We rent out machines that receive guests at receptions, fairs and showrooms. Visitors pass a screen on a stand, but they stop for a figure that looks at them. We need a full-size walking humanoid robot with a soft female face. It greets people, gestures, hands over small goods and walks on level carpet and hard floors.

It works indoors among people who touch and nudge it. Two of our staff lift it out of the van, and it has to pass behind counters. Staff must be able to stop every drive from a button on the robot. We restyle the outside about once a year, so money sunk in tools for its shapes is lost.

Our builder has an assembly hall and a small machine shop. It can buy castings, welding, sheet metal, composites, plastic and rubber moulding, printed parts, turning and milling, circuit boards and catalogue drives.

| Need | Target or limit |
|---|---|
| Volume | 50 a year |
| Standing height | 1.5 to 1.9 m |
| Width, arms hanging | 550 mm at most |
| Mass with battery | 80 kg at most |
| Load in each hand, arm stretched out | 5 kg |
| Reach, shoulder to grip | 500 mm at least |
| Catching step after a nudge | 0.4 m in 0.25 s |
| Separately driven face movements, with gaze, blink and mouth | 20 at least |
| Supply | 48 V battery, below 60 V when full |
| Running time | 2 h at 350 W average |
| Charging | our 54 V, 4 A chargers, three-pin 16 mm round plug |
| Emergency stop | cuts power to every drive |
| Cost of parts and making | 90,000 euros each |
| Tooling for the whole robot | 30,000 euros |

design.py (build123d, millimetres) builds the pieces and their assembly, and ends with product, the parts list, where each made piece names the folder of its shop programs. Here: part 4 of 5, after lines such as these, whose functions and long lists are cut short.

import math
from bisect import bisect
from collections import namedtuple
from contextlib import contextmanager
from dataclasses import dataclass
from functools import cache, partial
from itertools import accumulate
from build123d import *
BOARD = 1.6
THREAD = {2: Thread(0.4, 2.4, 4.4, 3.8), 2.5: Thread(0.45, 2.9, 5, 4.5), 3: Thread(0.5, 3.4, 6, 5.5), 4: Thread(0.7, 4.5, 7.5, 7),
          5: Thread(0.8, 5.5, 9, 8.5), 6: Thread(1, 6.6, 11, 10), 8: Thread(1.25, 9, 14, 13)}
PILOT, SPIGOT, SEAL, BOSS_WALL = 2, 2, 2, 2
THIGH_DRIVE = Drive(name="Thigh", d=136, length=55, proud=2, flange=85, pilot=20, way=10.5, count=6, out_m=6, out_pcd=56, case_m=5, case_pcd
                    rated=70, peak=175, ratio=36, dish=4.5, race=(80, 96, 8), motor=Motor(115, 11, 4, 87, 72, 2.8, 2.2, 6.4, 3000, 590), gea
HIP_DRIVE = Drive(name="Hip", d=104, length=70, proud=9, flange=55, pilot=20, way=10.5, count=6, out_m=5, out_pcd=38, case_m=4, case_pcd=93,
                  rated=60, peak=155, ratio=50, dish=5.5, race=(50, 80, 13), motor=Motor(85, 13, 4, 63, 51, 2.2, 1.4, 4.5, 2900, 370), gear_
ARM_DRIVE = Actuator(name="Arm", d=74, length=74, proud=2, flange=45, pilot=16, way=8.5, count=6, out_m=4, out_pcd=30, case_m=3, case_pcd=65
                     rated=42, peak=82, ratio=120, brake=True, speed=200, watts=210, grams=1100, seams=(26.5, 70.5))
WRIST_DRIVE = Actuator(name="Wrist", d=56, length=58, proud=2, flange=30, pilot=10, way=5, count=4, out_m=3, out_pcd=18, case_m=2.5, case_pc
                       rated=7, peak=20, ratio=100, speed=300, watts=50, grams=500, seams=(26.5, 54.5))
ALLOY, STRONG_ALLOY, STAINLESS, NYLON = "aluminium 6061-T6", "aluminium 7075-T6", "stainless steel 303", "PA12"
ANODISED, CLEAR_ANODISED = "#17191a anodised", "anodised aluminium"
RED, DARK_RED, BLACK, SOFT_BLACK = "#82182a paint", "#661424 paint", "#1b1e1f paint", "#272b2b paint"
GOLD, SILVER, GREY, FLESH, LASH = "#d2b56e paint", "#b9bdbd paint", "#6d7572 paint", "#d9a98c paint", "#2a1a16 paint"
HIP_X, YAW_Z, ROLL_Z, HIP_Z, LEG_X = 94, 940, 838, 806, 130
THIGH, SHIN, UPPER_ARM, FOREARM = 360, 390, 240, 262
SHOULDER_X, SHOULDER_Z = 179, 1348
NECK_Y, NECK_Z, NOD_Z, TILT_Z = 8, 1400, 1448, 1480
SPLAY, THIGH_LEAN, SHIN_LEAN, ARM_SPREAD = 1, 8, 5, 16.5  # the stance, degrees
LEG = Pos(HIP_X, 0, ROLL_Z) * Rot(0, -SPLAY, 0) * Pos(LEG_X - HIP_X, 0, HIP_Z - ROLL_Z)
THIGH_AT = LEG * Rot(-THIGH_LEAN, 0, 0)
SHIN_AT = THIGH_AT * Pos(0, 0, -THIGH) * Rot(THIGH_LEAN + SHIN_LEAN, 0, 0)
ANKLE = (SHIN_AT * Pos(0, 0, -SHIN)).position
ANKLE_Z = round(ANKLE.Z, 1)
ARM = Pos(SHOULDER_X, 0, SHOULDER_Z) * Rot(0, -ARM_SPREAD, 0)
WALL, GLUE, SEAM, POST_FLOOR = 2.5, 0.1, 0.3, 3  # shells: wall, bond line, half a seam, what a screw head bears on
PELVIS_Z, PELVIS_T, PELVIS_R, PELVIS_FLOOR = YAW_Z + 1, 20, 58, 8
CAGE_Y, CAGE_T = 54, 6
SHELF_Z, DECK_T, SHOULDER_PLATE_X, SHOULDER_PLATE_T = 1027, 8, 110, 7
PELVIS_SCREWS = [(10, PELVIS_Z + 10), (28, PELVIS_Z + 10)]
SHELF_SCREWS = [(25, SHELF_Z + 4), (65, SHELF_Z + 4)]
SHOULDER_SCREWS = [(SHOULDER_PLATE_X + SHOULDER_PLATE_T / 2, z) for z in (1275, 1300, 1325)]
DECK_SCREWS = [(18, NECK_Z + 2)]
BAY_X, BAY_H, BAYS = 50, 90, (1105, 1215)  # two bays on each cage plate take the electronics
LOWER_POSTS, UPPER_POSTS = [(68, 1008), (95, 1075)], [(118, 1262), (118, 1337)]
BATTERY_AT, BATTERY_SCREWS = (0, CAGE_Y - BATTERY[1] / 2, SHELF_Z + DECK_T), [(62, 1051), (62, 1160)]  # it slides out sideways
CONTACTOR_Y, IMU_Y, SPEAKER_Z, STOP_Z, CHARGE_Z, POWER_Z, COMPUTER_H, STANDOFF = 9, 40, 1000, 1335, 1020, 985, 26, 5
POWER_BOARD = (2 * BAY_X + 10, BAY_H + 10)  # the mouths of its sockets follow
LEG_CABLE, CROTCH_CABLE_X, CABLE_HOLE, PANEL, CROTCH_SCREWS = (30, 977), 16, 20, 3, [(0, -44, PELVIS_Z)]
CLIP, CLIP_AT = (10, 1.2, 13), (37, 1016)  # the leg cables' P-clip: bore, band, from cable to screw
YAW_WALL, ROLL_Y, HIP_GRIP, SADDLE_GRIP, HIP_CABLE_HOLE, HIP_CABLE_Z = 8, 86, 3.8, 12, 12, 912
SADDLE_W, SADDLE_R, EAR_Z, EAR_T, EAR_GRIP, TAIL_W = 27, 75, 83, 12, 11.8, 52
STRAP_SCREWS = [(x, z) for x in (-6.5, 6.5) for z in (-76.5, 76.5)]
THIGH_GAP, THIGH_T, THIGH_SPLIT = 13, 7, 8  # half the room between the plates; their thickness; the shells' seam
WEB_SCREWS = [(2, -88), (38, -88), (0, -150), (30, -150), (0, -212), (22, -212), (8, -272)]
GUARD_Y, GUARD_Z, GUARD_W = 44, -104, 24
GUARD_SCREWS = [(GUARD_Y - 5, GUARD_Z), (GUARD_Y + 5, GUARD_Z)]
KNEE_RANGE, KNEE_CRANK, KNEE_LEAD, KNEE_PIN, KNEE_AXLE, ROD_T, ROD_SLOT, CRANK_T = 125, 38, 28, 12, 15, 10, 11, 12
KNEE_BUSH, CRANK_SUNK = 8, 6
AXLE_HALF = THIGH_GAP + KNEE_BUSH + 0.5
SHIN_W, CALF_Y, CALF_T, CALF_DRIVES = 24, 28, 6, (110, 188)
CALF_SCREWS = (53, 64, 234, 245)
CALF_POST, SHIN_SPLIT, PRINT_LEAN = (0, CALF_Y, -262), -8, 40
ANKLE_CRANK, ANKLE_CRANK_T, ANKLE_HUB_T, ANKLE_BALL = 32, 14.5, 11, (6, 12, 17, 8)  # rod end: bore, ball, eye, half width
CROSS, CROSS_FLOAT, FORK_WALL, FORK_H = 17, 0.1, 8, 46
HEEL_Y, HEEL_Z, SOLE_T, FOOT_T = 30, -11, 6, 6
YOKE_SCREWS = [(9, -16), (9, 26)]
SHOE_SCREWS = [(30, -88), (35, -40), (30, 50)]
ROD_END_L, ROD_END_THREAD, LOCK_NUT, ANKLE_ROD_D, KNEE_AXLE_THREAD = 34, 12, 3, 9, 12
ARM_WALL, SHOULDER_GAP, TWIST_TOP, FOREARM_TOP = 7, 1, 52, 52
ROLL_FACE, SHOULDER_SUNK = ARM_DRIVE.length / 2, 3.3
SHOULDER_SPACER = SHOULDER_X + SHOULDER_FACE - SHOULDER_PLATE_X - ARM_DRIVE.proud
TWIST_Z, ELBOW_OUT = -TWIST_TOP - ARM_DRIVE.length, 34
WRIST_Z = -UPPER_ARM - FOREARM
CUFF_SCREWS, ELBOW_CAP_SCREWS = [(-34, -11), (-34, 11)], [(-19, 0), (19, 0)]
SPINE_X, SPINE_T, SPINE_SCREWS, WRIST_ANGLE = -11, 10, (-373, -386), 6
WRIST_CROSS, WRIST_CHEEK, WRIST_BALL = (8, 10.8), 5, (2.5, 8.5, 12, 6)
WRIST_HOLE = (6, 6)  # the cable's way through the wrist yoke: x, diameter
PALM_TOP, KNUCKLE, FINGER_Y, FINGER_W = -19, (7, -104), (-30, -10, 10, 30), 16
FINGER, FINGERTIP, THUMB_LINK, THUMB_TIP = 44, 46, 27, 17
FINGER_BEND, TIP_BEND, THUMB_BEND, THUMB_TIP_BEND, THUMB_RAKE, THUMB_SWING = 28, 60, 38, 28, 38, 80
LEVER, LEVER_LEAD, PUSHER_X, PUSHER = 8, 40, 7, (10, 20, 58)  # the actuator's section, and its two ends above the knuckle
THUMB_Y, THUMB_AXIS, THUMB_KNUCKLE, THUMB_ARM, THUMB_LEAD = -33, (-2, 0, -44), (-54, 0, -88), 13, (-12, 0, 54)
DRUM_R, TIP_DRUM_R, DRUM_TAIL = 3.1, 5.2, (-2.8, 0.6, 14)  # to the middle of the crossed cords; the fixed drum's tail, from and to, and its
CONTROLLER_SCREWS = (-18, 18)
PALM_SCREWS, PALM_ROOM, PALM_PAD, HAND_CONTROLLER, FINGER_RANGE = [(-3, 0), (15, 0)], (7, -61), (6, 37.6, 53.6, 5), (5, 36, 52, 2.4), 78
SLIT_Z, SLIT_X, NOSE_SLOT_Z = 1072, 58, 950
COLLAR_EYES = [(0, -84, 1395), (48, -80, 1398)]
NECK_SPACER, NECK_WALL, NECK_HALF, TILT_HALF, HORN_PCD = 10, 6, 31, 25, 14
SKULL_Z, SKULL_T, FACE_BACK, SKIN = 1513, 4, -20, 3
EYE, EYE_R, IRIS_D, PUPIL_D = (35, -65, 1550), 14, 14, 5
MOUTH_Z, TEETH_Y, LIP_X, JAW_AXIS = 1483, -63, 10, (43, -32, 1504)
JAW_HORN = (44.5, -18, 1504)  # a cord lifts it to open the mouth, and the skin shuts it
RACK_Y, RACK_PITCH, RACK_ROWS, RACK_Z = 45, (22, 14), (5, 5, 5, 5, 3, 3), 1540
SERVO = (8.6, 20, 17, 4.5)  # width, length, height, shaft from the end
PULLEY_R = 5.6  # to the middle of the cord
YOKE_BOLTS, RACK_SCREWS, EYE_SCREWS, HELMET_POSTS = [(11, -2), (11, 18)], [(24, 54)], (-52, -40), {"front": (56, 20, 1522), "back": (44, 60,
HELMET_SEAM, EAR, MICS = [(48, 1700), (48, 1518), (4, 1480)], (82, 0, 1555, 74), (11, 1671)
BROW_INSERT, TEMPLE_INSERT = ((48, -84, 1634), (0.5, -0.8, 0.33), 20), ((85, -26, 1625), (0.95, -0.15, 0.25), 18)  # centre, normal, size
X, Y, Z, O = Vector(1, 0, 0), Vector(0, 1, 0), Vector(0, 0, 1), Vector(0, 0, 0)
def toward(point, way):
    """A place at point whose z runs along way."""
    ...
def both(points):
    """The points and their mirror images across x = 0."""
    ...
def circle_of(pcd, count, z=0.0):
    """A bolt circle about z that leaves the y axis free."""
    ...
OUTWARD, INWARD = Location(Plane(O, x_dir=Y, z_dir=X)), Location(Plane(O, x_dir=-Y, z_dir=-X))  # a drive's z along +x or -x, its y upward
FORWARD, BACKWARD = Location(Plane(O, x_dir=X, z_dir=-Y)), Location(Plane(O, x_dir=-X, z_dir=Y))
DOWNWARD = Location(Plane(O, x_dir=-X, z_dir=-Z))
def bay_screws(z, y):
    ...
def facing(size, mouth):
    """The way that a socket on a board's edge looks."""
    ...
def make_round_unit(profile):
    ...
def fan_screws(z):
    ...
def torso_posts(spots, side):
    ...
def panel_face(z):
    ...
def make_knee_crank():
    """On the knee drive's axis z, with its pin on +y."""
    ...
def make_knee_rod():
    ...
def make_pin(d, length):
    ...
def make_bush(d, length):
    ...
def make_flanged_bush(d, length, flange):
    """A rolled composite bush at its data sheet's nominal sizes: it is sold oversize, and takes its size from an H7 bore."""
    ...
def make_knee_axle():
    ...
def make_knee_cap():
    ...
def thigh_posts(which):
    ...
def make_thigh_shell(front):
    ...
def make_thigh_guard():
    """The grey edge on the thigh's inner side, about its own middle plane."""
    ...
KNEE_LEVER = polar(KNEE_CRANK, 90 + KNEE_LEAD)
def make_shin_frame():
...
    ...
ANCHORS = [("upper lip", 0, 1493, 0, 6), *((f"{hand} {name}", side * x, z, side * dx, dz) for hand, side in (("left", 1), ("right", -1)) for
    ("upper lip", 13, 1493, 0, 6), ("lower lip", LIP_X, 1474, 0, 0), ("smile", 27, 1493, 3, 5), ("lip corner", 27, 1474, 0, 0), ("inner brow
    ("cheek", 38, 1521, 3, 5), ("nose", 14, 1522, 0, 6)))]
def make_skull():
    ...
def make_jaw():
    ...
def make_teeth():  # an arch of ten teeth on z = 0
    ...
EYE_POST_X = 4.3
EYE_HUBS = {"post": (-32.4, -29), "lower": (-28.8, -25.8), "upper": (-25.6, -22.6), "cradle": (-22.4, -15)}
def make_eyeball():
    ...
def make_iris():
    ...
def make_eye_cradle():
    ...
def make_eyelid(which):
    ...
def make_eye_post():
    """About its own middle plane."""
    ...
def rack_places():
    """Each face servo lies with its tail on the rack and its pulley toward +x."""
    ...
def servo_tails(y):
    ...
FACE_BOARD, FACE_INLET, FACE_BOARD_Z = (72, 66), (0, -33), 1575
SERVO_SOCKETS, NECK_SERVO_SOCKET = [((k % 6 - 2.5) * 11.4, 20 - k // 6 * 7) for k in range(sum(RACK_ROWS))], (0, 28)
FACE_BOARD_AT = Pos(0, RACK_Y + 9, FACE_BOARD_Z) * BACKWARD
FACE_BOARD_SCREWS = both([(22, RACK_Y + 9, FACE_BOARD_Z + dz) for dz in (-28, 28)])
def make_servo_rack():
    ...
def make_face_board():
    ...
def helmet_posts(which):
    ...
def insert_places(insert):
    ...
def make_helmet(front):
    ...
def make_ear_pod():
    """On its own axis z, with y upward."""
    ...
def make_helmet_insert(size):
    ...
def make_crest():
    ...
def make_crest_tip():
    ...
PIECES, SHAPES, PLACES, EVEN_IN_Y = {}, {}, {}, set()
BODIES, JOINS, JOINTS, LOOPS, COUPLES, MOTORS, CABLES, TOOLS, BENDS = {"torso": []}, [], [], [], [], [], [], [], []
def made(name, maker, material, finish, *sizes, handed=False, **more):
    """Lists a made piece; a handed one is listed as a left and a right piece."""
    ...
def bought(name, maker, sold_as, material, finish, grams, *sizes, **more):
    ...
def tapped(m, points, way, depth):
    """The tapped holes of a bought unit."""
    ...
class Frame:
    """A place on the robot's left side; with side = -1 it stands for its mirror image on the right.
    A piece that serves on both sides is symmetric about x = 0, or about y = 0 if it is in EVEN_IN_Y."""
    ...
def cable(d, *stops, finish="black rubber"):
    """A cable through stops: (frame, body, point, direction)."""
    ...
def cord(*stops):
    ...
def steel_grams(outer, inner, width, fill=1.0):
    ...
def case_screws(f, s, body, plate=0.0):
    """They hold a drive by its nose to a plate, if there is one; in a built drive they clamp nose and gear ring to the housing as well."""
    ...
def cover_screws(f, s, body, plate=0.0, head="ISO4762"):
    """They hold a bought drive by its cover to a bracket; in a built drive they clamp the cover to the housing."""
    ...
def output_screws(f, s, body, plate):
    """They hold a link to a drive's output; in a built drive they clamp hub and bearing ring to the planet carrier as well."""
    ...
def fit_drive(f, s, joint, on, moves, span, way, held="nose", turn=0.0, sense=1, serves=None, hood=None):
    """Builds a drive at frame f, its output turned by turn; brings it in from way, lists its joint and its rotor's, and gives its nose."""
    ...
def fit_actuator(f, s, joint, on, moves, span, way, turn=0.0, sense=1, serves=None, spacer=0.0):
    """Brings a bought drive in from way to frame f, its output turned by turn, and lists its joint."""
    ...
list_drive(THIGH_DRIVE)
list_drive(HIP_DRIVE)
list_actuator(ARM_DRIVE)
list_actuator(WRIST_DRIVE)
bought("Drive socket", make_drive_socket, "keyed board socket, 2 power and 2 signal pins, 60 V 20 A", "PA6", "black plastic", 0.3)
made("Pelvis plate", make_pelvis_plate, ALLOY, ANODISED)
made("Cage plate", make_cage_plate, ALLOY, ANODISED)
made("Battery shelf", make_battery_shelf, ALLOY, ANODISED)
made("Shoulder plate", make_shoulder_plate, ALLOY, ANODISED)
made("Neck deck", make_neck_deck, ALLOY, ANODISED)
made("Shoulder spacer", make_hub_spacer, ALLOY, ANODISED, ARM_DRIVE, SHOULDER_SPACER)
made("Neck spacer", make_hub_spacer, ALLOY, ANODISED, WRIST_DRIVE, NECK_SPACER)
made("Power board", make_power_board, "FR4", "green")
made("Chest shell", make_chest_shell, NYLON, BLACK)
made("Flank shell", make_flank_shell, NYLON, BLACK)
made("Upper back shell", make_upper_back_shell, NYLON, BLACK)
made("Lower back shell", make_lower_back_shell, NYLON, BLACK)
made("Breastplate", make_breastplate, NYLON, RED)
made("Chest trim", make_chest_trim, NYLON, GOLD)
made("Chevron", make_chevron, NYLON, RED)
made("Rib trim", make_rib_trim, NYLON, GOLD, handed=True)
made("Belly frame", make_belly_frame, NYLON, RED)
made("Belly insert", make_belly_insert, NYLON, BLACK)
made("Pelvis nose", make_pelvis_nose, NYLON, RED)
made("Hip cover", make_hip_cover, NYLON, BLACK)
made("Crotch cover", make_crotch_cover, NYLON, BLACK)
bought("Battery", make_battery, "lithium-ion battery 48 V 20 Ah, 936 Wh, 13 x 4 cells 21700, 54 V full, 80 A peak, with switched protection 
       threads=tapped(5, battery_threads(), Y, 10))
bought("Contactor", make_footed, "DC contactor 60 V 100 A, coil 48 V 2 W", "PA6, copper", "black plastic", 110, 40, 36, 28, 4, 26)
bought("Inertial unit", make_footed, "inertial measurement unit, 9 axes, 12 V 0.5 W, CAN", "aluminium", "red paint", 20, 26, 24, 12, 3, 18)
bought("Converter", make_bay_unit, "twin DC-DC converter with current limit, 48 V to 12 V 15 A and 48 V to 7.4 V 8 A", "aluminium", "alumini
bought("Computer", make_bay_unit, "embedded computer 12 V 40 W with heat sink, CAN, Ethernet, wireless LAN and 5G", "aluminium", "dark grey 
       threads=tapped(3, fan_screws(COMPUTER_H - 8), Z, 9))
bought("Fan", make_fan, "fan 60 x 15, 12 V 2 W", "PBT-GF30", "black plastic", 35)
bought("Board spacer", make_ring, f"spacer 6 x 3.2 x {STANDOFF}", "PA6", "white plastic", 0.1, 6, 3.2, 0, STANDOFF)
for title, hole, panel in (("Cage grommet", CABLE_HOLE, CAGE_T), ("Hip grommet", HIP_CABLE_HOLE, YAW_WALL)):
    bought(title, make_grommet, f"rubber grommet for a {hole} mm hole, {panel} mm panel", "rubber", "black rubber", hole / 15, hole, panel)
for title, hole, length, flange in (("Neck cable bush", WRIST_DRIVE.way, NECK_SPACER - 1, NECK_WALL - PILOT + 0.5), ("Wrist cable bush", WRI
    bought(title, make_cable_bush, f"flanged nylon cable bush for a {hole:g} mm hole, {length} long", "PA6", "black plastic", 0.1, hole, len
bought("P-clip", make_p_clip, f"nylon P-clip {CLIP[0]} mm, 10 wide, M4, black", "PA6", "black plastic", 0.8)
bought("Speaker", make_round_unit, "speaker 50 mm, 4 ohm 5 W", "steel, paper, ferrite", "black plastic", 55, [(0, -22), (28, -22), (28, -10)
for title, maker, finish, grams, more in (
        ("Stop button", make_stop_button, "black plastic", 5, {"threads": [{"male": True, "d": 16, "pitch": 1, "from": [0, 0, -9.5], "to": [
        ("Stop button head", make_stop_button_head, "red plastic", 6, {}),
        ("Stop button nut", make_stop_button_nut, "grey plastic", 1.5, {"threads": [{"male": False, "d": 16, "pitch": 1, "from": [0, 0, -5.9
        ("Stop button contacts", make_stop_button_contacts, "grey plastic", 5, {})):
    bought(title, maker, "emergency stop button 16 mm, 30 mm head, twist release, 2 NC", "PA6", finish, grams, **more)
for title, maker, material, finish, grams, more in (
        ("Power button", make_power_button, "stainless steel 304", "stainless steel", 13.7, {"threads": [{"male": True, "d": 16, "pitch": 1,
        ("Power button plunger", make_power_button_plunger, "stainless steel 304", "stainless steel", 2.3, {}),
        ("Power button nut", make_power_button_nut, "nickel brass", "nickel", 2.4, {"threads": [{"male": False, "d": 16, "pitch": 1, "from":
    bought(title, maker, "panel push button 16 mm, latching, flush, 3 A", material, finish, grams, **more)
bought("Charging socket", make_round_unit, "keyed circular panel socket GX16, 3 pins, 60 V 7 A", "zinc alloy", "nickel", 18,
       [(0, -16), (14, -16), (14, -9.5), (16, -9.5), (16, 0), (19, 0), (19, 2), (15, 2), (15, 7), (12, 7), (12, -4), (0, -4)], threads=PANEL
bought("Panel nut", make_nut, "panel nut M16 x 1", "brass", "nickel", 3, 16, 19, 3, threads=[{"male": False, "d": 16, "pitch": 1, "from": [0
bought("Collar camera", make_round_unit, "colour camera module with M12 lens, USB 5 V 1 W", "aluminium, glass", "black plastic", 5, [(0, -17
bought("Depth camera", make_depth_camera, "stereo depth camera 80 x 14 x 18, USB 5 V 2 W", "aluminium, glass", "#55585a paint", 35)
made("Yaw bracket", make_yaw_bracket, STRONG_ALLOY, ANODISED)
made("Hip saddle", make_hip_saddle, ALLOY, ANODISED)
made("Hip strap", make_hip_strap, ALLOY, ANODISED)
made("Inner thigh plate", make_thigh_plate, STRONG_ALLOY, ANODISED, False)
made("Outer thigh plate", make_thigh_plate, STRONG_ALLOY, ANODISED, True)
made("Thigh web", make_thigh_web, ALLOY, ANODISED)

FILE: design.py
made("Knee crank", make_knee_crank, STRONG_ALLOY, ANODISED)
made("Knee rod", make_knee_rod, STRONG_ALLOY, CLEAR_ANODISED)
made("Knee axle", make_knee_axle, STAINLESS, "stainless steel")
made("Knee cap", make_knee_cap, ALLOY, ANODISED)
made("Shin frame", make_shin_frame, STRONG_ALLOY, ANODISED)
made("Calf plate", make_calf_plate, STRONG_ALLOY, ANODISED)
made("Ankle crank", make_ankle_crank, STRONG_ALLOY, ANODISED)
made("Outer ankle rod", make_ankle_rod, STAINLESS, "stainless steel", 0)
made("Inner ankle rod", make_ankle_rod, STAINLESS, "stainless steel", 1)
made("Ankle fork", make_ankle_fork, STRONG_ALLOY, ANODISED)
made("Ankle cross", make_ankle_cross, STRONG_ALLOY, ANODISED)
made("Foot yoke", make_foot_yoke, STRONG_ALLOY, ANODISED)
made("Foot plate", make_foot_plate, STRONG_ALLOY, ANODISED)
made("Sole", make_sole, "rubber", "black rubber")
made("Shoe", make_shoe, NYLON, SOFT_BLACK)
made("Thigh front shell", make_thigh_shell, NYLON, DARK_RED, True, handed=True, inside=GREY)
made("Thigh back shell", make_thigh_shell, NYLON, DARK_RED, False, handed=True, inside=GREY)
made("Thigh guard", make_thigh_guard, NYLON, GREY)
made("Shin front shell", make_shin_shell, NYLON, DARK_RED, True)
made("Shin back shell", make_shin_shell, NYLON, DARK_RED, False)
for d, length, flange, grams in ((KNEE_AXLE, KNEE_BUSH + 1, 23, 4.81), (8, FORK_WALL + 1.5, 15, 2.75)):
    bought(f"Bush {d}", make_flanged_bush, f"flanged composite bush {d} x {d + 2} x {length}, flange {flange}", "mild steel strip with sintered bronze and PTFE lining", "tin-plated steel", grams, d, length, flange)
bought(f"Bush {KNEE_PIN}", make_bush, f"wrapped composite bush {KNEE_PIN} x {KNEE_PIN + 2} x {ROD_T}", "steel, bronze, PTFE", "bronze", steel_grams(KNEE_PIN + 2, KNEE_PIN, ROD_T), KNEE_PIN, ROD_T)
bought("Knee pin", make_pin, f"hardened dowel pin {KNEE_PIN} m6 x {SHIN_W}, ISO 8734", "bearing steel", "ground steel", steel_grams(KNEE_PIN, 0, SHIN_W), KNEE_PIN, SHIN_W)
for d, length in ((3, 80), (3, 20), (3, 14), (2, 10), (2, 26)):
    PIECES[f"Pin {d}x{length}"], SHAPES[f"Pin {d}x{length}"] = {"bought": f"ISO2338 {d}x{length}"}, partial(make_pin, d, length)
for d, length, m, thread in ((8, 10, 6, 9.5), (8, 20, 6, 9.5), (4, 6, 3, 4)):
    bought(f"Shoulder screw {d}x{length}", make_shoulder_screw, f"shoulder screw {d} x {length}, M{m}", "alloy steel", "blackened steel" if d > 4 else "stainless steel", steel_grams(d, 0, length + 2.2 * d), d, length, m, thread,
           threads=[{"male": True, "d": m, "pitch": THREAD[m].pitch, "from": [0, 0, 0], "to": [0, 0, -thread]}])
bought("Rod end", make_rod_end, "high-misalignment rod end M6, bore 6", "alloy steel", "zinc steel", 8, threads=[{"male": True, "d": 6, "pitch": 1, "from": [0, 0, -10], "to": [0, 0, -ROD_END_L]}])
bought("Rod end ball", make_rod_ball, "high-misalignment rod end M6, bore 6", "bearing steel", "chrome", 5, ANKLE_BALL)
PIECES["Lock nut"], SHAPES["Lock nut"] = {"bought": "ISO4035 M6"}, partial(make_nut, 6, 10, LOCK_NUT)

made("Shoulder bracket", make_shoulder_bracket, STRONG_ALLOY, ANODISED, handed=True)
made("Upper arm bracket", make_upper_arm_bracket, STRONG_ALLOY, ANODISED)
made("Elbow bracket", make_elbow_bracket, STRONG_ALLOY, ANODISED)
made("Forearm bracket", make_forearm_bracket, STRONG_ALLOY, ANODISED)
made("Wrist bracket", make_wrist_bracket, ALLOY, ANODISED)
made("Forearm spine", make_forearm_spine, STRONG_ALLOY, CLEAR_ANODISED)
made("Wrist cross", make_wrist_cross, STRONG_ALLOY, CLEAR_ANODISED)
made("Wrist yoke", make_wrist_yoke, STRONG_ALLOY, CLEAR_ANODISED)
made("Arm front shell", make_upper_arm_shell, NYLON, RED, True, handed=True)
made("Arm back shell", make_upper_arm_shell, NYLON, RED, False, handed=True)
made("Outer elbow cuff", make_elbow_cuff, NYLON, RED, 1, handed=True, inside=BLACK)
made("Inner elbow cuff", make_elbow_cuff, NYLON, RED, -1, handed=True, inside=BLACK)
made("Elbow cap", make_elbow_cap, NYLON, BLACK)
made("Forearm cuff", make_forearm_cuff, NYLON, RED)
made("Forearm sleeve", make_forearm_sleeve, NYLON, RED)
made("Forearm pad", make_forearm_pad, NYLON, SOFT_BLACK)
made("Palm", make_palm, NYLON, SOFT_BLACK, handed=True)
made("Hand back", make_hand_back, NYLON, SILVER, handed=True)
made("Palm pad", make_slab, "rubber", "black rubber", *PALM_PAD)
made("Thumb base", make_thumb_base, NYLON, SOFT_BLACK)
made("Finger", make_phalanx, NYLON, SOFT_BLACK, FINGER)
made("Fingertip", make_fingertip, NYLON, SOFT_BLACK, FINGERTIP)
made("Thumb", make_phalanx, NYLON, SOFT_BLACK, THUMB_LINK)
made("Thumb tip", make_fingertip, NYLON, SOFT_BLACK, THUMB_TIP)
made("Cord drum", make_cord_drum, NYLON, "dark grey plastic")
WRIST_ACTUATOR = "linear servo actuator with ball ends and CAN, 48 V 10 W, 30 mm stroke, 200 N, 40 mm/s"
bought("Wrist actuator", make_wrist_actuator_case, WRIST_ACTUATOR, "aluminium, steel", "dark grey paint", 60)
bought("Wrist actuator rod", make_wrist_actuator_rod, WRIST_ACTUATOR, "stainless steel", "stainless steel", 10)
bought("Wrist actuator ball", make_rod_ball, WRIST_ACTUATOR, "bearing steel", "chrome", 2, WRIST_BALL)
FINGER_ACTUATOR = "micro linear servo actuator 12 V 2 W, 12 mm stroke, 70 N, 17 mm/s"
bought("Finger actuator", make_finger_actuator_case, FINGER_ACTUATOR, "aluminium, steel", "dark grey paint", 14, threads=tapped(2, [(PUSHER_X, 0, PUSHER[2])], Z, 5))
bought("Finger actuator rod", make_finger_actuator_rod, FINGER_ACTUATOR, "stainless steel", "stainless steel", 2)
bought("Hand controller", make_slab, "hand controller for 6 actuators, 48 V and CAN in, 12 V 1 A and 7.4 V 0.5 A out", "FR4", "green", 14, *HAND_CONTROLLER)
MICRO_SERVO = "micro servo 20 x 8.6 x 17, 7.4 V 0.4 A, 0.15 N m"
bought("Micro servo", make_servo_case, MICRO_SERVO, "PA6, steel", "dark blue plastic", 5.5,
       threads=tapped(2, [(0, SERVO[1] - SERVO[3], -SERVO[2] / 2)], Y, 5) + tapped(2, [(0, 8, -SERVO[2])], -Z, 5))
bought("Micro servo spline", make_servo_spline, MICRO_SERVO, "steel", "brass", 1)
bought("Micro servo pulley", make_round_unit, MICRO_SERVO, "acetal, steel", "white plastic", 0.8, SERVO_PULLEY)
EVEN_IN_Y.update(("Elbow bracket", "Forearm bracket", "Wrist bracket", "Forearm spine", "Wrist yoke", "Forearm cuff", "Forearm sleeve", "Hand controller", "Thumb base", "Finger", "Fingertip", "Thumb", "Thumb tip",
                  "Finger actuator", "Finger actuator rod", "Cord drum", "P-clip", "Thigh guard"))

made("Neck fork", make_neck_fork, ALLOY, ANODISED)
made("Head yoke", make_head_yoke, ALLOY, ANODISED)
made("Skull", make_skull, NYLON, "white plastic")
made("Jaw", make_jaw, NYLON, "white plastic")
made("Teeth", make_teeth, "resin", "white plastic")
made("Eye post", make_eye_post, "resin", "white plastic")
made("Eye cradle", make_eye_cradle, "resin", "white plastic", handed=True)
made("Upper eyelid", make_eyelid, "resin", LASH, "upper", handed=True)
made("Lower eyelid", make_eyelid, "resin", FLESH, "lower", handed=True)
made("Eyeball", make_eyeball, "resin", "white plastic")
made("Iris", make_iris, "resin", "#3a2218 paint")
made("Servo rack", make_servo_rack, NYLON, "white plastic")
made("Face board", make_face_board, "FR4", "green")
made("Face skin", make_face_skin, "silicone", "#ecc9ab plastic")
made("Helmet front", make_helmet, NYLON, BLACK, True)
made("Helmet back", make_helmet, NYLON, BLACK, False)
made("Ear pod", make_ear_pod, NYLON, BLACK)
made("Brow insert", make_helmet_insert, "resin", GOLD, BROW_INSERT[2])
made("Temple insert", make_helmet_insert, "resin", GOLD, TEMPLE_INSERT[2])
made("Crest", make_crest, NYLON, RED)
made("Crest tip", make_crest_tip, "resin", "#eadcc0 paint")
NECK_SERVO = "two-axis bus servo 7.4 V 2 A, 2 x 6 N m"
bought("Neck servo", make_neck_servo_case, NECK_SERVO, "aluminium, steel", "black plastic", 240)
for title, half in (("Nod horn", NECK_HALF), ("Tilt horn", TILT_HALF)):
    bought(title, make_neck_servo_horn, NECK_SERVO, "aluminium, steel", "black plastic", 55, half, threads=[t for way in (Z, -Z) for t in tapped(3, circle_of(HORN_PCD, 4, way.Z * half), way, 7)])
bought("Eye camera", make_round_unit, "colour camera module 5 mm, USB 5 V 0.5 W", "steel, glass", "black plastic", 0.6, [(0, -9), (PUPIL_D, -9), (PUPIL_D, 0), (0, 0)])
bought("Microphone array", make_round_unit, "four-microphone array 36 mm, USB 5 V 0.5 W", "FR4", "green", 6, [(0, -3), (36, -3), (36, 0), (0, 0)])

# ---------------------------------------------------------------- the assembly, in its order

CENTRE, SIDES = Frame(), (Frame(1), Frame(-1))


def shell_screws(f, size, body, posts):
    for foot, way in posts:
        f.screws(size, body, [Vector(foot) + way * POST_FLOOR], way, sunk=45)


def cage_screws(side, size, spots):
    CENTRE.screws(size, "torso", both([(x, side * (CAGE_Y + CAGE_T), z) for x, z in spots]), Y * side)


def bay(side, z):
    return CENTRE * Pos(0, side * (CAGE_Y + CAGE_T), z) * (BACKWARD if side > 0 else FORWARD)


def bay_spots(z):
    return [(x, y, z) for x, _, y in bay_screws(0, 0)]


def yaw_drive(side):
    return side * Pos(HIP_X, 0, YAW_Z) * DOWNWARD


def pitch_drive(side):
    return side * Pos(SHOULDER_PLATE_X + ARM_DRIVE.proud, 0, SHOULDER_Z) * OUTWARD


NECK_DRIVE = CENTRE * Pos(0, NECK_Y, NECK_Z)


def build_torso():
    f, top = CENTRE, PELVIS_Z + PELVIS_T
    f.put("Pelvis plate", "torso", Z)
    for side in SIDES:
        fit_drive(yaw_drive(side), HIP_DRIVE, f"{side.hand} hip yaw", "torso", f"{side.hand} hip", (-40, 40), -Z, hood="Hip cover")
        case_screws(yaw_drive(side), HIP_DRIVE, "torso", HIP_GRIP)
    for piece, y, size, spread in (("Contactor", CONTACTOR_Y, "M4x10", 26), ("Inertial unit", IMU_Y, "M3x8", 18)):
        (f * Pos(0, y, top)).put(piece, "torso", Z)
        f.screws(size, "torso", both([(spread, y, top + 3)]), Z)
    plate = f.put("Cage plate", "torso", -Y)
    cage_screws(-1, "M5x16", PELVIS_SCREWS)
    f.put("Battery shelf", "torso", Y)
    cage_screws(-1, "M4x14", SHELF_SCREWS)
    for side in SIDES:
        with side.group(f"{side.hand} shoulder", Y):
            (side * Pos(SHOULDER_PLATE_X + SHOULDER_PLATE_T / 2, 0)).put("Shoulder plate", "torso", X)
            fit_actuator(pitch_drive(side), ARM_DRIVE, f"{side.hand} shoulder pitch", "torso", f"{side.hand} shoulder", (-50, 170), -Z, sense=-1, spacer=SHOULDER_SPACER)
            case_screws(pitch_drive(side), ARM_DRIVE, "torso", SHOULDER_PLATE_T)
    cage_screws(-1, "M4x14", SHOULDER_SCREWS)
    with f.group("neck deck", Y):
        f.put("Neck deck", "torso", Z)
        fit_actuator(NECK_DRIVE, WRIST_DRIVE, "neck yaw", "torso", "neck", (-60, 60), -Z, spacer=NECK_SPACER)
        case_screws(NECK_DRIVE, WRIST_DRIVE, "torso", DECK_T)
    cage_screws(-1, "M4x14", DECK_SCREWS)
    back = (f * Rot(0, 0, 180)).put("Cage plate", "torso", -Y)
    for side, seat in ((-1, plate), (1, back)):
        for x, z in both([LEG_CABLE]):
            (bay(side, z) * Pos(x, 0)).put("Cage grommet", "torso", Z, "snap", seat, travel=12)
    cage_screws(1, "M5x16", PELVIS_SCREWS)
    cage_screws(1, "M4x14", SHELF_SCREWS + SHOULDER_SCREWS + DECK_SCREWS)
    (f * Pos(BATTERY_AT)).put("Battery", "torso", X, travel=250)
    cage_screws(1, "M5x14", BATTERY_SCREWS)
    for side in SIDES:
        at = side * Pos(CLIP_AT[0], -CAGE_Y - CAGE_T, CLIP_AT[1]) * FORWARD
        at.put("P-clip", "torso", Z)
        at.screws("M4x8", "torso", [(CLIP[2], 0, 2 * CLIP[1])], Z)
    bay(-1, SPEAKER_Z).put("Speaker", "torso", Z, "glue", plate)
    at = bay(-1, BAYS[0])
    at.step(Z, *((at * Pos(*p)).copy("Board spacer", "torso") for p in bay_spots(0)))
    (at * Pos(0, 0, STANDOFF)).put("Power board", "torso", Z)
    at.screws("M3x12", "torso", bay_spots(STANDOFF + BOARD), Z)
    for at, piece in ((bay(-1, BAYS[1]), "Converter"), (bay(1, BAYS[0]), "Computer"), (bay(1, BAYS[1]), "Computer")):
        at.put(piece, "torso", Z)
        at.screws("M3x8", "torso", bay_spots(3), Z)
        if piece == "Computer":
            (at * Pos(0, 0, COMPUTER_H)).put("Fan", "torso", Z)
            at.screws("M3x30", "torso", fan_screws(COMPUTER_H + 15), Z)


def build_button(at, name, moving, stroke):
    """A panel button and its nut, which is drawn for a 2 mm panel."""
    at.step(Z, at.copy(name, "torso"), at.copy(f"{name} {moving}", name.lower()))
    (at * Pos(0, 0, 2 - PANEL)).put(f"{name} nut", "torso", -Z, travel=35)
    at.joint(name.lower(), "torso", name.lower(), -Z, (0, stroke), kind="slide")


def dress_torso():
    f = CENTRE
    f.put("Crotch cover", "torso", -Y)
    f.screws("M4x10", "torso", [(x, y, z - 4) for x, y, z in CROTCH_SCREWS], -Z, sunk=30)
    flank = f.put("Flank shell", "torso", -Y)
    with f.group("chest", -Y):
        chest = f.put("Chest shell", "torso", -Y)
        for x, y, z in both(COLLAR_EYES):
            (f * Pos(x, y + 1, z) * FORWARD).put("Collar camera", "torso", -Z, "glue", chest, travel=25)
    with f.group("lower back shell", Y):
        f.put("Lower back shell", "torso", Y)
        at = f * Pos(panel_face(CHARGE_Z)) * BACKWARD
        at.put("Charging socket", "torso", Z)
        (at * Pos(0, 0, -PANEL - 3)).put("Panel nut", "torso", -Z, travel=30)
        build_button(f * Pos(panel_face(POWER_Z)) * BACKWARD, "Power button", "plunger", 2.5)
    with f.group("upper back shell", Y):
        f.put("Upper back shell", "torso", Y)
        at = f * Pos(panel_face(STOP_Z)) * BACKWARD
        build_button(at, "Stop button", "head", 4)
        at.put("Stop button contacts", "torso", -Z, travel=30)  # they clip to the body, as sold
    for side in (-1, 1):
        shell_screws(f, "ISO7380 M3x10", "torso", torso_posts(LOWER_POSTS + UPPER_POSTS, side))
    f.put("Belly frame", "torso", -Y, "glue", flank)
    f.put("Belly insert", "torso", -Y, "glue", flank)
    nose = f.put("Pelvis nose", "torso", -Y, "glue", flank)
    (f * Pos(0, -118, NOSE_SLOT_Z)).put("Depth camera", "torso", -Y, "glue", nose)
    for side in SIDES:
        side.put("Rib trim", "torso", -Y, "glue", chest)
    f.put("Chevron", "torso", -Y, "glue", chest)
    plate = f.put("Breastplate", "torso", -Y, "glue", chest)
    f.put("Chest trim", "torso", -Y, "glue", plate)


def pivot_screw(f, size, body, way, reach):
    (f * toward(way * reach, way)).put(f"Shoulder screw {size}", body, Z, travel=35)


def pivot_bush(f, body, seat, way):
    (f * toward(way * (CROSS + 1), -way)).put("Bush 8", body, Z, "press", seat, travel=12)


def build_ankle_rod(side, k, crank, foot):
    """A rod from a calf crank to the heel."""
    (top, low), name, length = rod_ends(k), f"{side.hand} {('outer', 'inner')[k]} ankle rod", ankle_rod_length(k)
    along, pins = (top - low).normalized(), (SHIN_AT.y_axis.direction, X * (1 - 2 * k))
    foot_end = side * toward((top + low) / 2 - along * length / 2, along)
    with side.group(name, (0, *tuple(SHIN_AT.z_axis.direction)[1:]), 20):
        foot_end.put(f"{('Outer', 'Inner')[k]} ankle rod", name, Z)
        for centre, out, pin, body in ((top, along, pins[0], crank), (low, -along, pins[1], foot)):
            (side * toward((top + low) / 2 + out * length / 2, out)).put("Lock nut", name, Z)
            eye_at = side * Location(Plane(centre, x_dir=pin.cross(out), z_dir=out))
            side.step(out, eye_at.copy("Rod end", name), (side * toward(centre, pin)).copy("Rod end ball", body))
    side.screws("ISO7380 M6x25", crank, [top + pins[0] * ANKLE_BALL[3]], pins[0])
    side.screws("ISO7380 M6x30", foot, [low + pins[1] * ANKLE_BALL[3]], pins[1])
    side.joint(name, crank, name, along, at=top, kind="ball")
    side.loop(name, foot, low, pins[1], type="ball")


def build_lower_leg(side):
    hand, at, ankle = side.hand, side * SHIN_AT, side * Pos(ANKLE)
    shin, cross, foot, rod, knuckle = f"{hand} shin", f"{hand} ankle", f"{hand} foot", f"{hand} knee rod", at * Pos(0, 0, -SHIN)
    frame = at.put("Shin frame", shin, Z)
    lever = at * Pos(0, *KNEE_LEVER) * Rot(-THIGH_LEAN - SHIN_LEAN, 0, 0)
    with lever.group(rod, Z):
        link = (lever * Pos(0, 0, THIGH)).put("Knee rod", rod, Z)
        for z in (0, THIGH):
            (lever * Pos(-ROD_T / 2, 0, z) * OUTWARD).put(f"Bush {KNEE_PIN}", rod, -Z, "press", link)
    (lever * Pos(-SHIN_W / 2, 0) * OUTWARD).put("Knee pin", shin, Z, "press", frame)
    with at.group(f"{hand} calf", Y):
        at.put("Calf plate", shin, Y)
        for k, (which, axis, other) in enumerate((("outer", "pitch", "roll"), ("inner", "roll", "pitch"))):
            crank, drive = f"{hand} {which} ankle crank", at * calf_drive(k)
            arms = 2 * (HEEL_Y if axis == "pitch" else CROSS + ANKLE_BALL[3]) / ANKLE_CRANK
            serves = {"joint": f"{hand} ankle {axis}", "with": f"{hand} ankle {other}", "rated": round(ARM_DRIVE.rated * arms), "peak": round(ARM_DRIVE.peak * arms), "speed": round(ARM_DRIVE.speed * 2 / arms)}
            fit_actuator(drive, ARM_DRIVE, crank, shin, crank, None, -Z, turn=180 * k, serves=serves)
            case_screws(drive, ARM_DRIVE, shin, CALF_T - 3.2)
            (drive * Rot(0, 0, 180 * k)).put("Ankle crank", crank, Z)
            output_screws(drive, ARM_DRIVE, crank, ANKLE_HUB_T)
    at.screws("M5x16", shin, [(0, CALF_Y + CALF_T, -t) for t in CALF_SCREWS], Y)
    fork = knuckle.put("Ankle fork", shin, -Z)
    knuckle.screws("M6x20", shin, [(0, y, FORK_H - FORK_WALL) for y in (-9, 9)], -Z)
    level = ankle * Rot(0, -SPLAY, 0)
    for way in (X, -X):
        pivot_bush(knuckle, shin, fork, way)
    level.put("Ankle cross", cross, -Z)
    for way in (X, -X):
        pivot_screw(level, "8x10", cross, way, CROSS - CROSS_FLOAT)
    with ankle.group(foot, -Z):
        yoke = ankle.put("Foot yoke", foot, Z)
        for way in (Y, -Y):
            pivot_bush(ankle, foot, yoke, way)
    pivot_screw(level, "8x10", cross, -Y, CROSS - CROSS_FLOAT)
    pivot_screw(level, "8x20", cross, Y, CROSS - CROSS_FLOAT)
    level.joint(f"{hand} ankle pitch", shin, cross, -X, (-35 - SHIN_LEAN, 30 - SHIN_LEAN))
    level.joint(f"{hand} ankle roll", cross, foot, Y, (-20 - SPLAY, 20 - SPLAY))
    for k, which in enumerate(("outer", "inner")):
        build_ankle_rod(side, k, f"{hand} {which} ankle crank", foot)
    floor = ankle * Pos(0, 0, -ANKLE_Z)
    with floor.group(f"{hand} shoe", -Z):
        plate = floor.put("Foot plate", foot, Z)
        floor.put("Shoe", foot, Z)
        floor.screws("TAPPING 2.9x9.5", foot, both([(x, y, SOLE_T + 3) for x, y in SHOE_SCREWS]), -Z)
    floor.screws("M5x16", foot, both([(x, y, SOLE_T) for x, y in YOKE_SCREWS]), -Z)
    floor.put("Sole", foot, -Z, "glue", plate)
    return frame


def roll_drive(side):
    return side * Pos(HIP_X, ROLL_Y, ROLL_Z) * FORWARD


def build_leg(side):
    hand, s, face, bend = side.hand, THIGH_DRIVE, THIGH_GAP + THIGH_T, THIGH_LEAN + SHIN_LEAN
    hip, saddle, thigh, shin, crank, rod = (f"{hand} {link}" for link in ("hip", "saddle", "thigh", "shin", "knee crank", "knee rod"))
    bracket = (side * Pos(HIP_X, 0, ROLL_Z)).put("Yaw bracket", hip, -Z)
    (side * Pos(HIP_X, ROLL_Y + 1 + YAW_WALL, HIP_CABLE_Z) * BACKWARD).put("Hip grommet", hip, Z, "snap", bracket, travel=12)
    output_screws(yaw_drive(side), HIP_DRIVE, hip, YAW_WALL)
    fit_drive(roll_drive(side), HIP_DRIVE, f"{hand} hip roll", hip, saddle, (-20 - SPLAY, 35 - SPLAY), -Z, turn=SPLAY)
    case_screws(roll_drive(side), HIP_DRIVE, hip, HIP_GRIP)
    clamp, at = side * LEG * Pos(HIP_X - LEG_X, 0), side * THIGH_AT
    seat = clamp.put("Hip saddle", saddle, -Y)
    output_screws(roll_drive(side) * Rot(0, 0, SPLAY), HIP_DRIVE, saddle, SADDLE_GRIP)
    pitch, knee, axle = at * Pos(-face, 0) * OUTWARD, at * Pos(face - s.proud, 0) * INWARD, at * Pos(0, 0, -THIGH)
    with clamp.group(f"{hand} leg", -Y, 300):
        nose = fit_drive(pitch, s, f"{hand} hip pitch", saddle, thigh, (-30 - THIGH_LEAN, 100 - THIGH_LEAN), -Z, held="barrel", sense=-1)
        plate = (at * Pos(THIGH_T / 2 - face, 0)).put("Inner thigh plate", thigh, X)
        output_screws(pitch, s, thigh, THIGH_T)
        (axle * Pos(-THIGH_GAP, 0) * OUTWARD).put(f"Bush {KNEE_AXLE}", thigh, Z, "press", plate)
        at.put("Thigh web", thigh, X)
        at.screws("M5x16", thigh, [(-face, *p) for p in WEB_SCREWS], -X)
        with at.group(shin, X):
            frame = build_lower_leg(side)
        with at.group(f"{hand} knee drive", X):
            plate = (at * Pos(face - THIGH_T / 2, 0)).put("Outer thigh plate", thigh, X)
            (axle * Pos(THIGH_GAP, 0) * INWARD).put(f"Bush {KNEE_AXLE}", thigh, Z, "press", plate)
            fit_drive(knee, s, crank, thigh, crank, None, -Z, turn=-KNEE_LEAD - bend, serves={"joint": f"{hand} knee"})
            case_screws(knee, s, thigh, THIGH_T)
            out = knee * Rot(0, 0, -KNEE_LEAD - bend)
            with out.group(crank, Z):
                arm = out.put("Knee crank", crank, Z)
                (out * Pos(0, KNEE_CRANK)).put("Knee pin", crank, Z, "press", arm)
            output_screws(out, s, crank, CRANK_T - CRANK_SUNK)
        at.screws("M5x16", thigh, [(face, *p) for p in WEB_SCREWS], X)
        (axle * OUTWARD).put("Knee axle", shin, Z, "glue", frame)
        for way in (X, -X):
            cap = axle * toward(way * AXLE_HALF, way)
            cap.put("Knee cap", shin, Z)
            cap.screws("M6x12", shin, [(0, 0, 3.5)], Z)
    JOINS.append([nose, seat, "clamp"])
    clamp.put("Hip strap", saddle, -Y, "clamp", nose)
    clamp.screws("M5x20", saddle, [(x, -EAR_GRIP, z) for x, z in STRAP_SCREWS], -Y)
    axle.joint(f"{hand} knee", thigh, shin, X, (-bend, KNEE_RANGE - bend))
    out.joint(rod, crank, rod, Z, at=(0, KNEE_CRANK, 0))
    (side * SHIN_AT).loop(rod, shin, (0, *KNEE_LEVER), X)
    for f, body, piece, posts, size in ((side * SHIN_AT, shin, "Shin", shin_posts, "M4x10"), (at, thigh, "Thigh", thigh_posts, "M4x8")):
        for which, way in (("front", -Y), ("back", Y)):
            f.step(way, (f * Rot(PRINT_LEAN, 0, 0)).copy(f"{piece} {which} shell", body))
            shell_screws(f, f"ISO7380 {size}", body, posts(which))
    (at * Pos(0, GUARD_Y)).put("Thigh guard", thigh, -X, travel=45)
    at.screws("M4x12", thigh, [(-face - 6, *p) for p in GUARD_SCREWS], -X, sunk=45)

def build_digit(f, name, base, seat, link, tip, length, bend, tip_bend, **more):
    """A finger or thumb with its actuator; f is at the knuckle."""
    near, far, rod = name, f"{name} tip", f"{name} rod"
    bent = f * Rot(0, bend, 0)
    end, lever = bent * Pos(0, 0, -length) * Rot(0, tip_bend, 0), (Rot(0, bend, 0) * Pos(LEVER_AT[0], 0, LEVER_AT[1])).position
    with f.group(name, -Z, 70):
        phalanx = bent.put(link, near, Z)
        end.put(tip, far, -Z)
        (end * Pos(0, 7) * FORWARD).put("Pin 3x14", near, Z, "glue", phalanx)
        f.put("Cord drum", base, Z, "glue", seat)
        case, plunger = f.step(Z, f.copy("Finger actuator", base), (f * Pos(0, 0, lever.Z)).copy("Finger actuator rod", rod))
        (f * Pos(lever + Y * 5) * FORWARD).put("Pin 2x10", near, Z, "glue", phalanx)
    f.screws("M2x6", base, [(PUSHER_X, 0, PUSHER[2] + 2)], Z, sunk=30)
    f.joint(name, base, near, Y, (-bend, FINGER_RANGE - bend), **more)
    end.joint(far, near, far, Y)
    f.joint(rod, base, rod, Z, at=(PUSHER_X, 0, 0), kind="slide")
    f.loop(rod, near, lever, Y, type="slot", along=f.way(X))
    COUPLES.append({"follows": far, "drive": name, "ratio": round(DRUM_R / TIP_DRUM_R, 1), "cable": True})
    for side in (1, -1):
        way, crossing = (-side * (DRUM_R + TIP_DRUM_R), 0, -length), -length * DRUM_R / (DRUM_R + TIP_DRUM_R)
        cord((bent, base, (side * DRUM_R, 0, 0), way), (bent, near, (0, 0, crossing), way), (bent, far, (-side * TIP_DRUM_R, 0, -length), way))
    MOTORS.append({"joint": name, "by": [case, plunger], "rated": 0.4, "peak": 0.55, "speed": 120})


def build_hand(f):
    hand, thumb, fingers = f"{f.hand} hand", f"{f.hand} thumb base", ("index", "middle", "ring", "little")
    palm = f.put("Palm", hand, Z)
    at = f * Pos(0, THUMB_Y)
    servo = at * Pos(THUMB_AXIS) * DOWNWARD
    with f.group(thumb, -X):
        base = at.put("Thumb base", thumb, Z)
        build_digit(at * THUMB_AT, f"{f.hand} thumb", thumb, base, "Thumb", "Thumb tip", THUMB_LINK, THUMB_BEND, THUMB_TIP_BEND)
        (at * THUMB_AT * Pos(0, 10) * FORWARD).put("Pin 3x20", thumb, Z, "glue", base)
        case, spline = servo.step(-Z, servo.copy("Micro servo", hand), servo.copy("Micro servo spline", thumb))
        JOINS.append([spline, base, "glue"])
    servo.screws("M2x6", hand, [(0, 8, -SERVO[2] - 2)], -Z)
    (servo * Pos(0, 0, 7.5)).put("Pin 2x26", hand, Z, "glue", palm, travel=60)
    servo.joint(f"{f.hand} thumb swing", hand, thumb, -Z, (0, THUMB_SWING))
    MOTORS.append({"joint": f"{f.hand} thumb swing", "by": [case, spline], "rated": 0.05, "peak": 0.15, "speed": 500})
    for y, finger in zip(FINGER_Y, fingers):
        aside = {"after": {f"{f.hand} thumb swing": THUMB_SWING}} if finger == "index" else {}  # it pinches against the thumb, or closes once that has swung aside
        build_digit(f * finger_at(y), f"{f.hand} {finger} finger", hand, palm, "Finger", "Fingertip", FINGER, FINGER_BEND, TIP_BEND, **aside)
    (f * finger_at(40) * FORWARD).put("Pin 3x80", hand, Z, "glue", palm)
    room = f * Pos(0, *PALM_ROOM)
    controller = (room * Pos(-HAND_CONTROLLER[0] / 2, 0)).put("Hand controller", hand, -X, travel=15)
    (room * Pos(-HAND_CONTROLLER[0] - PALM_PAD[0] / 2, 0)).put("Palm pad", hand, -X, "glue", controller, travel=12)
    room.screws("TAPPING 2.2x6.5", hand, [(-BOARD, 0, dz) for dz in CONTROLLER_SCREWS], -X, sunk=10)
    f.put("Hand back", hand, X, "glue", palm)
    yoke = f.put("Wrist yoke", hand, Z)
    (f * Pos(WRIST_HOLE[0], 0, PALM_TOP + WRIST_CHEEK)).put("Wrist cable bush", hand, Z, "glue", yoke, travel=12)
    f.screws("TAPPING 2.9x9.5", hand, [(x, y, PALM_TOP + WRIST_CHEEK - 2.5) for x, y in PALM_SCREWS], Z)
    for y in FINGER_Y:
        cable(1.2, (f, hand, (8.8, y, -51.5), -X), (f, hand, (4, y * 0.6 + 3, -51.5), (-0.3, -y / 30, 0)), (f, hand, (0, y * 0.4 + 7, -51.5), -X))
    cable(1.2, (f, hand, (1, THUMB_Y + 7, -44), -Z), (f, hand, (2, -22, -51), Y), (f, hand, (0, -9, -51), -X))
    turn = at * THUMB_AT * Pos(THUMB_LEAD)
    cable(1.2, (turn, thumb, (14, 0, 0), -X), (turn, thumb, (3, 0, 0), -X), (turn, thumb, (0, -3.5, 0), -Y), (turn, thumb, (0, -6, 0), -Y),
          (f, hand, (-6, -23.8, -52.8), X), (f, hand, (1.5, -20, -52.8), Y), (f, hand, (0, -7, -52.8), -X))


def build_wrist(at):
    side, wrist = at.hand, at * Pos(0, 0, WRIST_Z)
    forearm, cross, hand = f"{side} forearm", f"{side} wrist", f"{side} hand"
    at.put("Wrist bracket", forearm, -Z)
    output_screws(at * TURN_DRIVE, WRIST_DRIVE, forearm, WRIST_ANGLE)
    at.put("Forearm spine", forearm, X)
    at.screws("M4x12", forearm, [(SPINE_X - WRIST_ANGLE, 0, z) for z in SPINE_SCREWS], -X)
    wrist.put("Wrist cross", cross, -Z)
    for way in (X, -X):
        pivot_screw(wrist, "4x6", cross, way, WRIST_CROSS[0])
    wrist.joint(f"{side} wrist yaw", forearm, cross, X, (-35, 35))
    wrist.joint(f"{side} wrist pitch", cross, hand, Y, (-35, 35))
    for way, which, axis, other in ((-Y, "front", "pitch", "yaw"), (Y, "back", "yaw", "pitch")):
        (top, low), body, rod = push_ends(way.Y), f"{side} {which} wrist actuator", f"{side} {which} wrist rod"
        along = (top - low).normalized()
        ends = [at * Location(Plane(p, x_dir=Y.cross(along), z_dir=along)) for p in (top, low)]
        case, plunger, *_ = at.step(way, ends[0].copy("Wrist actuator", body), ends[1].copy("Wrist actuator rod", rod), (at * toward(top, way)).copy("Wrist actuator ball", forearm),
                                    (at * toward(low, way)).copy("Wrist actuator ball", hand))
        at.screws("M2.5x16", forearm, [top + way * WRIST_BALL[3]], way)
        at.joint(body, forearm, body, along, at=top, kind="ball")
        at.joint(rod, body, rod, along, at=top, kind="slide")
        at.loop(rod, hand, low, way, type="ball")
        MOTORS.append({"joint": f"{side} wrist {axis}", "with": f"{side} wrist {other}", "by": [case, plunger], "rated": 6, "peak": 7.5, "speed": 100})
    sleeve_ = at.put("Forearm sleeve", forearm, -Z, travel=200)
    shell_screws(at, "ISO7380 M3x8", forearm, sleeve_posts())
    with wrist.group(hand, -Z):
        build_hand(wrist)
    for way in (Y, -Y):
        pivot_screw(wrist, "4x6", cross, way, WRIST_CROSS[1])
        at.screws("M2.5x16", hand, [push_ends(way.Y)[1] + way * WRIST_BALL[3]], way)
        (at * Rot(0, 0, 90 + 90 * way.Y)).put("Forearm pad", forearm, -Y, "glue", sleeve_)
    TOOLS.append({"on": f"{side.title()} palm-1", "at": wrist.point((-25, 0, -85)), "payload_kg": 5})


def build_arm(side):
    hand, s, socket, at = side.hand, ARM_DRIVE, side * Pos(SHOULDER_X, 0, SHOULDER_Z), side * ARM
    shoulder, upper = f"{hand} shoulder", f"{hand} upper arm"
    pitch_drive(side).put("Shoulder spacer", shoulder, Z)
    socket.put("Shoulder bracket", shoulder, X)
    output_screws(pitch_drive(side), s, shoulder, SHOULDER_SPACER + ARM_WALL - SHOULDER_SUNK)
    with at.group(f"{hand} arm", -Y, 250):
        # The chest stops the hanging arm at upright, and the raised one 5 degrees further in; the range is the drive's own
        fit_actuator(socket * ROLL_DRIVE, s, f"{hand} shoulder roll", shoulder, upper, (-10 - ARM_SPREAD, 120 - ARM_SPREAD), Z, turn=ARM_SPREAD)
        build_arm_links(at)
    cover_screws(socket * ROLL_DRIVE, s, shoulder, ARM_WALL)


def build_arm_links(at):
    hand, s = at.hand, ARM_DRIVE
    upper, lower, elbow, forearm = (f"{hand} {link}" for link in ("upper arm", "elbow carrier", "elbow", "forearm"))
    with at.group(upper, -Y):
        at.put("Upper arm bracket", upper, Z)
        fit_actuator(at * TWIST_DRIVE, s, f"{hand} arm twist", upper, lower, (-90, 90), Z)
        cover_screws(at * TWIST_DRIVE, s, upper, ARM_WALL)
    output_screws(at * ROLL_DRIVE, s, upper, ARM_WALL)
    at.put("Elbow bracket", lower, -Z)
    output_screws(at * TWIST_DRIVE, s, lower, ARM_WALL)
    fit_actuator(at * ELBOW_DRIVE, s, f"{hand} elbow", lower, elbow, (0, 125), Z)
    cover_screws(at * ELBOW_DRIVE, s, lower, ARM_WALL)
    with at.group(elbow, -X):
        at.put("Forearm bracket", elbow, Z)
        fit_actuator(at * TURN_DRIVE, WRIST_DRIVE, f"{hand} forearm twist", elbow, forearm, (-90, 90), Z)
        cover_screws(at * TURN_DRIVE, WRIST_DRIVE, elbow, ARM_WALL)
        at.put("Forearm cuff", elbow, -Z)
        at.screws("TAPPING 2.9x16", elbow, [(x, y, ARM_WALL - UPPER_ARM - FOREARM_TOP) for x, y in CUFF_SCREWS], Z)
    output_screws(at * ELBOW_DRIVE, s, elbow, ARM_WALL - 3)
    build_wrist(at)
    cap = at * Pos(ELBOW_OUT + ARM_WALL, 0, -UPPER_ARM) * OUTWARD
    cap.put("Elbow cap", lower, Z)
    shell_screws(cap, "ISO7380 M3x8", lower, [((x, y, 0), Z) for x, y in ELBOW_CAP_SCREWS])
    for way, piece in ((X, "Outer elbow cuff"), (-X, "Inner elbow cuff")):
        at.put(piece, lower, way)
        shell_screws(at, "ISO7380 M3x8", lower, cuff_posts(way.X))
    for which, way in (("front", -Y), ("back", Y)):
        at.put(f"Arm {which} shell", upper, way)
        shell_screws(at, "ISO7380 M3x8", upper, upper_arm_posts(which))


def build_eye(side):
    at, hand = side * Pos(EYE), side.hand
    cradle, eye_ = f"{hand} eye cradle", f"{hand} eye"
    with at.group(eye_, Y, 70):
        at.put("Eye cradle", cradle, Z)
        ball_ = at.put("Eyeball", eye_, -Y)
        (at * Pos(0, 0, -13)).put("Pin 2x26", eye_, Z, "glue", ball_)
        at.put("Iris", eye_, -Y, "glue", ball_)
        (at * Pos(0, 0.4 - EYE_R) * FORWARD).put("Eye camera", eye_, Z, "glue", ball_)
        at.put("Upper eyelid", f"{hand} upper lid", (0, -0.7, 0.7))
        at.put("Lower eyelid", f"{hand} lower lid", (0, -0.7, -0.7))
        (at * Pos(EYE_POST_X - EYE[0], 0)).put("Eye post", "head", -X)
        at.screws("TAPPING 2.2x16", cradle, [(EYE_HUBS["post"][0], 0, 0)], -X)
    side.screws("TAPPING 2.2x9.5", "head", [(EYE_POST_X, y, SKULL_Z) for y in EYE_SCREWS], -Z)
    at.joint(f"{hand} eye tilt", "head", cradle, -X, (-20, 20))
    at.joint(f"{hand} eye pan", cradle, eye_, Z, (-28, 28))
    at.joint(f"{hand} upper lid", "head", f"{hand} upper lid", X, (-8, 36))
    at.joint(f"{hand} lower lid", "head", f"{hand} lower lid", X, (-4, 8))
    return [(f"{hand} eye tilt", cradle, at.point((EYE_HUBS["cradle"][0] + 2, 8.2, -8))), (f"{hand} eye pan", eye_, at.point((8, 4.4, 5))),
            (f"{hand} upper lid", f"{hand} upper lid", at.point((-12, -2.5, 9.5))), (f"{hand} lower lid", f"{hand} lower lid", at.point((-11.5, -4.4, -9.2)))]


def wire_ratio(name, start, end):
    """How far a servo's pulley turns for each degree of the joint that its wire works."""
    joint = next(j for j in JOINTS if j["name"] == name)
    return round(joint["axis"].cross(end - joint["at"]).dot((end - start).normalized()) / PULLEY_R, 1)


def cord_guides(name, end):
    """Where a face servo's cord or wire slides over the skull or the jaw: (body, point, direction)."""
    if name == "jaw":
        return [("head", Vector(*JAW_HORN[:2], SKULL_Z + SKULL_T + 0.5), (0.1, -0.45, -0.9))]
    guides = [("head", Vector(math.copysign(12 + abs(end.X) / 2.5, end.X), -40, SKULL_Z + 2), (0, -0.7, -0.7))] * (end.Z < SKULL_Z)
    guides += [("jaw", Vector(end.X, y, 1471), -Y) for y in (TEETH_Y - 9, TEETH_Y - 18) if "lower lip" in name]
    return guides + [("head", Vector(x + dx, face_y(x + dx, z + dz, SKIN + WALL), z + dz), -Y) for title, x, z, dx, dz in ANCHORS if title == name and dz]


def build_rack(worked):
    """Eight servos work eyes and lids by push-pull wires, one opens the jaw by a cord, and seventeen pull the skin by cords."""
    f, pulled = CENTRE, [(name, "head", Vector(x, face_y(x, z, SKIN), z)) for name, x, z, *_ in ANCHORS]
    jobs = sorted([*worked, *pulled], key=lambda job: ("lower lid" not in job[0], job[2].Z))  # the lower lids' wires pass under the cradles
    for job in [job for job in jobs if "eye tilt" in job[0]]:  # theirs lie nearly level, in the second row, to have their whole stroke
        jobs.insert(RACK_ROWS[0], jobs.pop(jobs.index(job)))
    with f.group("servo rack", Z):
        f.put("Servo rack", "head", Z)
        for start, count in zip(accumulate((0, *RACK_ROWS)), RACK_ROWS):
            for place, (name, link, end) in zip(rack_places()[start:], sorted(jobs[start : start + count], key=lambda job: job[2].X)):
                at, body, wired = f * place, f"{name} pulley", link != "head"
                case, pulley = at.step(-Y, at.copy("Micro servo", "head"), at.copy("Micro servo pulley", body), travel=30)
                at.joint(body if wired else name, "head", body, Z, None if wired else (-60, 0))
                way = [(body, at.point((-PULLEY_R, 0, 2)), -Y), *cord_guides(name, end)]
                cord(*((f, *stop) for stop in way), (f, link, end, (end - way[-1][1]).normalized()))
                gear = wire_ratio(name, way[-1][1], end) if wired else 1
                if wired:
                    COUPLES.append({"follows": body, "drive": name, "ratio": gear, "cable": True})
                MOTORS.append({"joint": name, "by": [case, pulley], "rated": round(0.05 * abs(gear), 2), "peak": round(0.15 * abs(gear), 2), "speed": round(500 / abs(gear))})
        f.screws("M2x6", "head", servo_tails(RACK_Y + 3), Y)
        (f * FACE_BOARD_AT).put("Face board", "head", Z)
        f.screws("TAPPING 2.2x6.5", "head", [(x, y + BOARD, z) for x, y, z in FACE_BOARD_SCREWS], Y)
    f.screws("TAPPING 2.9x13", "head", both([(x, y, SKULL_Z) for x, y in RACK_SCREWS]), -Z)
    free = [(f * FACE_BOARD_AT).point((*spot, BOARD + 2)) for spot in SERVO_SOCKETS]
    for x, y, z in servo_tails(RACK_Y):
        free.remove(plug := min(free, key=lambda p: (p - Vector(x, y, z)).length))
        side = math.copysign(1, x + 1.5)
        cable(1.2, (f, "head", (x + 5.5, y, z), Y), (f, "head", (x + 5.5, y + 5, z), (side * 0.5, 0.8, 0)), (f, "head", (side * (FACE_BOARD[0] / 2 + 4), y + 9, z), Y),
              (f, "head", plug + Vector(side * 4, 4, 0), (-side, 0, 0)), (f, "head", plug, -Y))


def build_head():
    f, top = CENTRE, SKULL_Z + SKULL_T
    spacer = NECK_DRIVE.put("Neck spacer", "neck", Z)
    (NECK_DRIVE * Pos(0, 0, NECK_SPACER + PILOT)).put("Neck cable bush", "neck", Z, "glue", spacer)
    f.put("Neck fork", "neck", Z)
    output_screws(NECK_DRIVE, WRIST_DRIVE, "neck", NECK_SPACER + NECK_WALL - 3)
    case, nod, tilt = f.step(Z, f.copy("Neck servo", "neck servo"), (f * NOD_AT).copy("Nod horn", "neck"), (f * TILT_AT).copy("Tilt horn", "head"))
    for way in (1, -1):
        f.screws("ISO7380 M3x12", "neck", horn_spots(NOD_AT, way * (NECK_HALF + NECK_WALL)), X * way)
    with f.group("head", Z):
        skull = f.put("Skull", "head", Z)
        f.put("Head yoke", "head", -Z)
        f.screws("M4x8", "head", both([(x, y, top) for x, y in YOKE_BOLTS]), Z)
        worked = [axis for side in SIDES for axis in build_eye(side)]
        (f * Pos(0, TEETH_Y, MOUTH_Z + 5) * DOWNWARD).put("Teeth", "head", Z, "glue", skull)
        with f.group("jaw", -Z):
            jaw = f.put("Jaw", "jaw", Z)
            (f * Pos(0, TEETH_Y, 1470)).put("Teeth", "jaw", Z, "glue", jaw)
        for side in SIDES:
            side.screws("TAPPING 2.9x9.5", "head", [Vector(JAW_AXIS) + X * 3.2], X)
        f.joint("jaw", "head", "jaw", X, (0, 12), at=(0, *JAW_AXIS[1:]))
        build_rack([*worked, ("jaw", "jaw", Vector(JAW_HORN))])
    for way in (1, -1):
        f.screws("ISO7380 M3x10", "head", horn_spots(TILT_AT, way * (TILT_HALF + NECK_WALL - 1)), Y * way)
    (f * NOD_AT).joint("neck pitch", "neck", "neck servo", Z, (-25, 25))
    (f * TILT_AT).joint("neck roll", "neck servo", "head", Z, (-20, 20))
    MOTORS.extend({"joint": joint, "by": [case, horn], "rated": 3, "peak": 6, "speed": 280} for joint, horn in (("neck pitch", nod), ("neck roll", tilt)))
    skin = f.put("Face skin", "head", -Y)
    for side in SIDES:
        side.screws("TAPPING 2.2x9.5", "head", skin_screws(), X)
    BENDS.append([skin, jaw])  # the jaw stretches the silicone as it opens, and the silicone shuts it
    with f.group("helmet", Z):
        helmet = f.put("Helmet front", "head", Z)
        (f * Pos(0, *MICS)).put("Microphone array", "head", -Z, "glue", helmet)
    f.put("Helmet back", "head", Y)
    for which in ("front", "back"):
        shell_screws(f, "TAPPING 2.9x13", "head", helmet_posts(which))
    for side in SIDES:
        (side * Pos(*EAR[:3]) * OUTWARD).put("Ear pod", "head", Z, "glue", helmet)
    for piece, insert in (("Brow insert", BROW_INSERT), ("Temple insert", TEMPLE_INSERT)):
        for place in insert_places(insert):
            (f * place).put(piece, "head", Z, "glue", helmet)
    crest = f.put("Crest", "head", (0, -0.6, 0.8), "glue", helmet)
    f.put("Crest tip", "head", -Y, "glue", crest)


def socket(f, s, body, way):
    """A cable's end, with an angled plug, on the socket of the drive at f."""
    return f, body, (0, s.socket_y, -s.length - 3), way


def outlet(f, mouth, onward=1):
    """A cable's end in a socket on the power board's edge."""
    (x, z), (across, up) = mouth, facing(POWER_BOARD, mouth)
    return f, "torso", (x, -CAGE_Y - CAGE_T - STANDOFF - 6, BAYS[0] + z), Vector(across, 0, up) * onward


def hollow_shaft(f, s, rear, front, onward=1):
    """A cable's way through the drive at f."""
    return [(f, rear, (0, 0, -s.length + 1), Z * onward), (f, front, (0, 0, -1), Z * onward)][::onward]
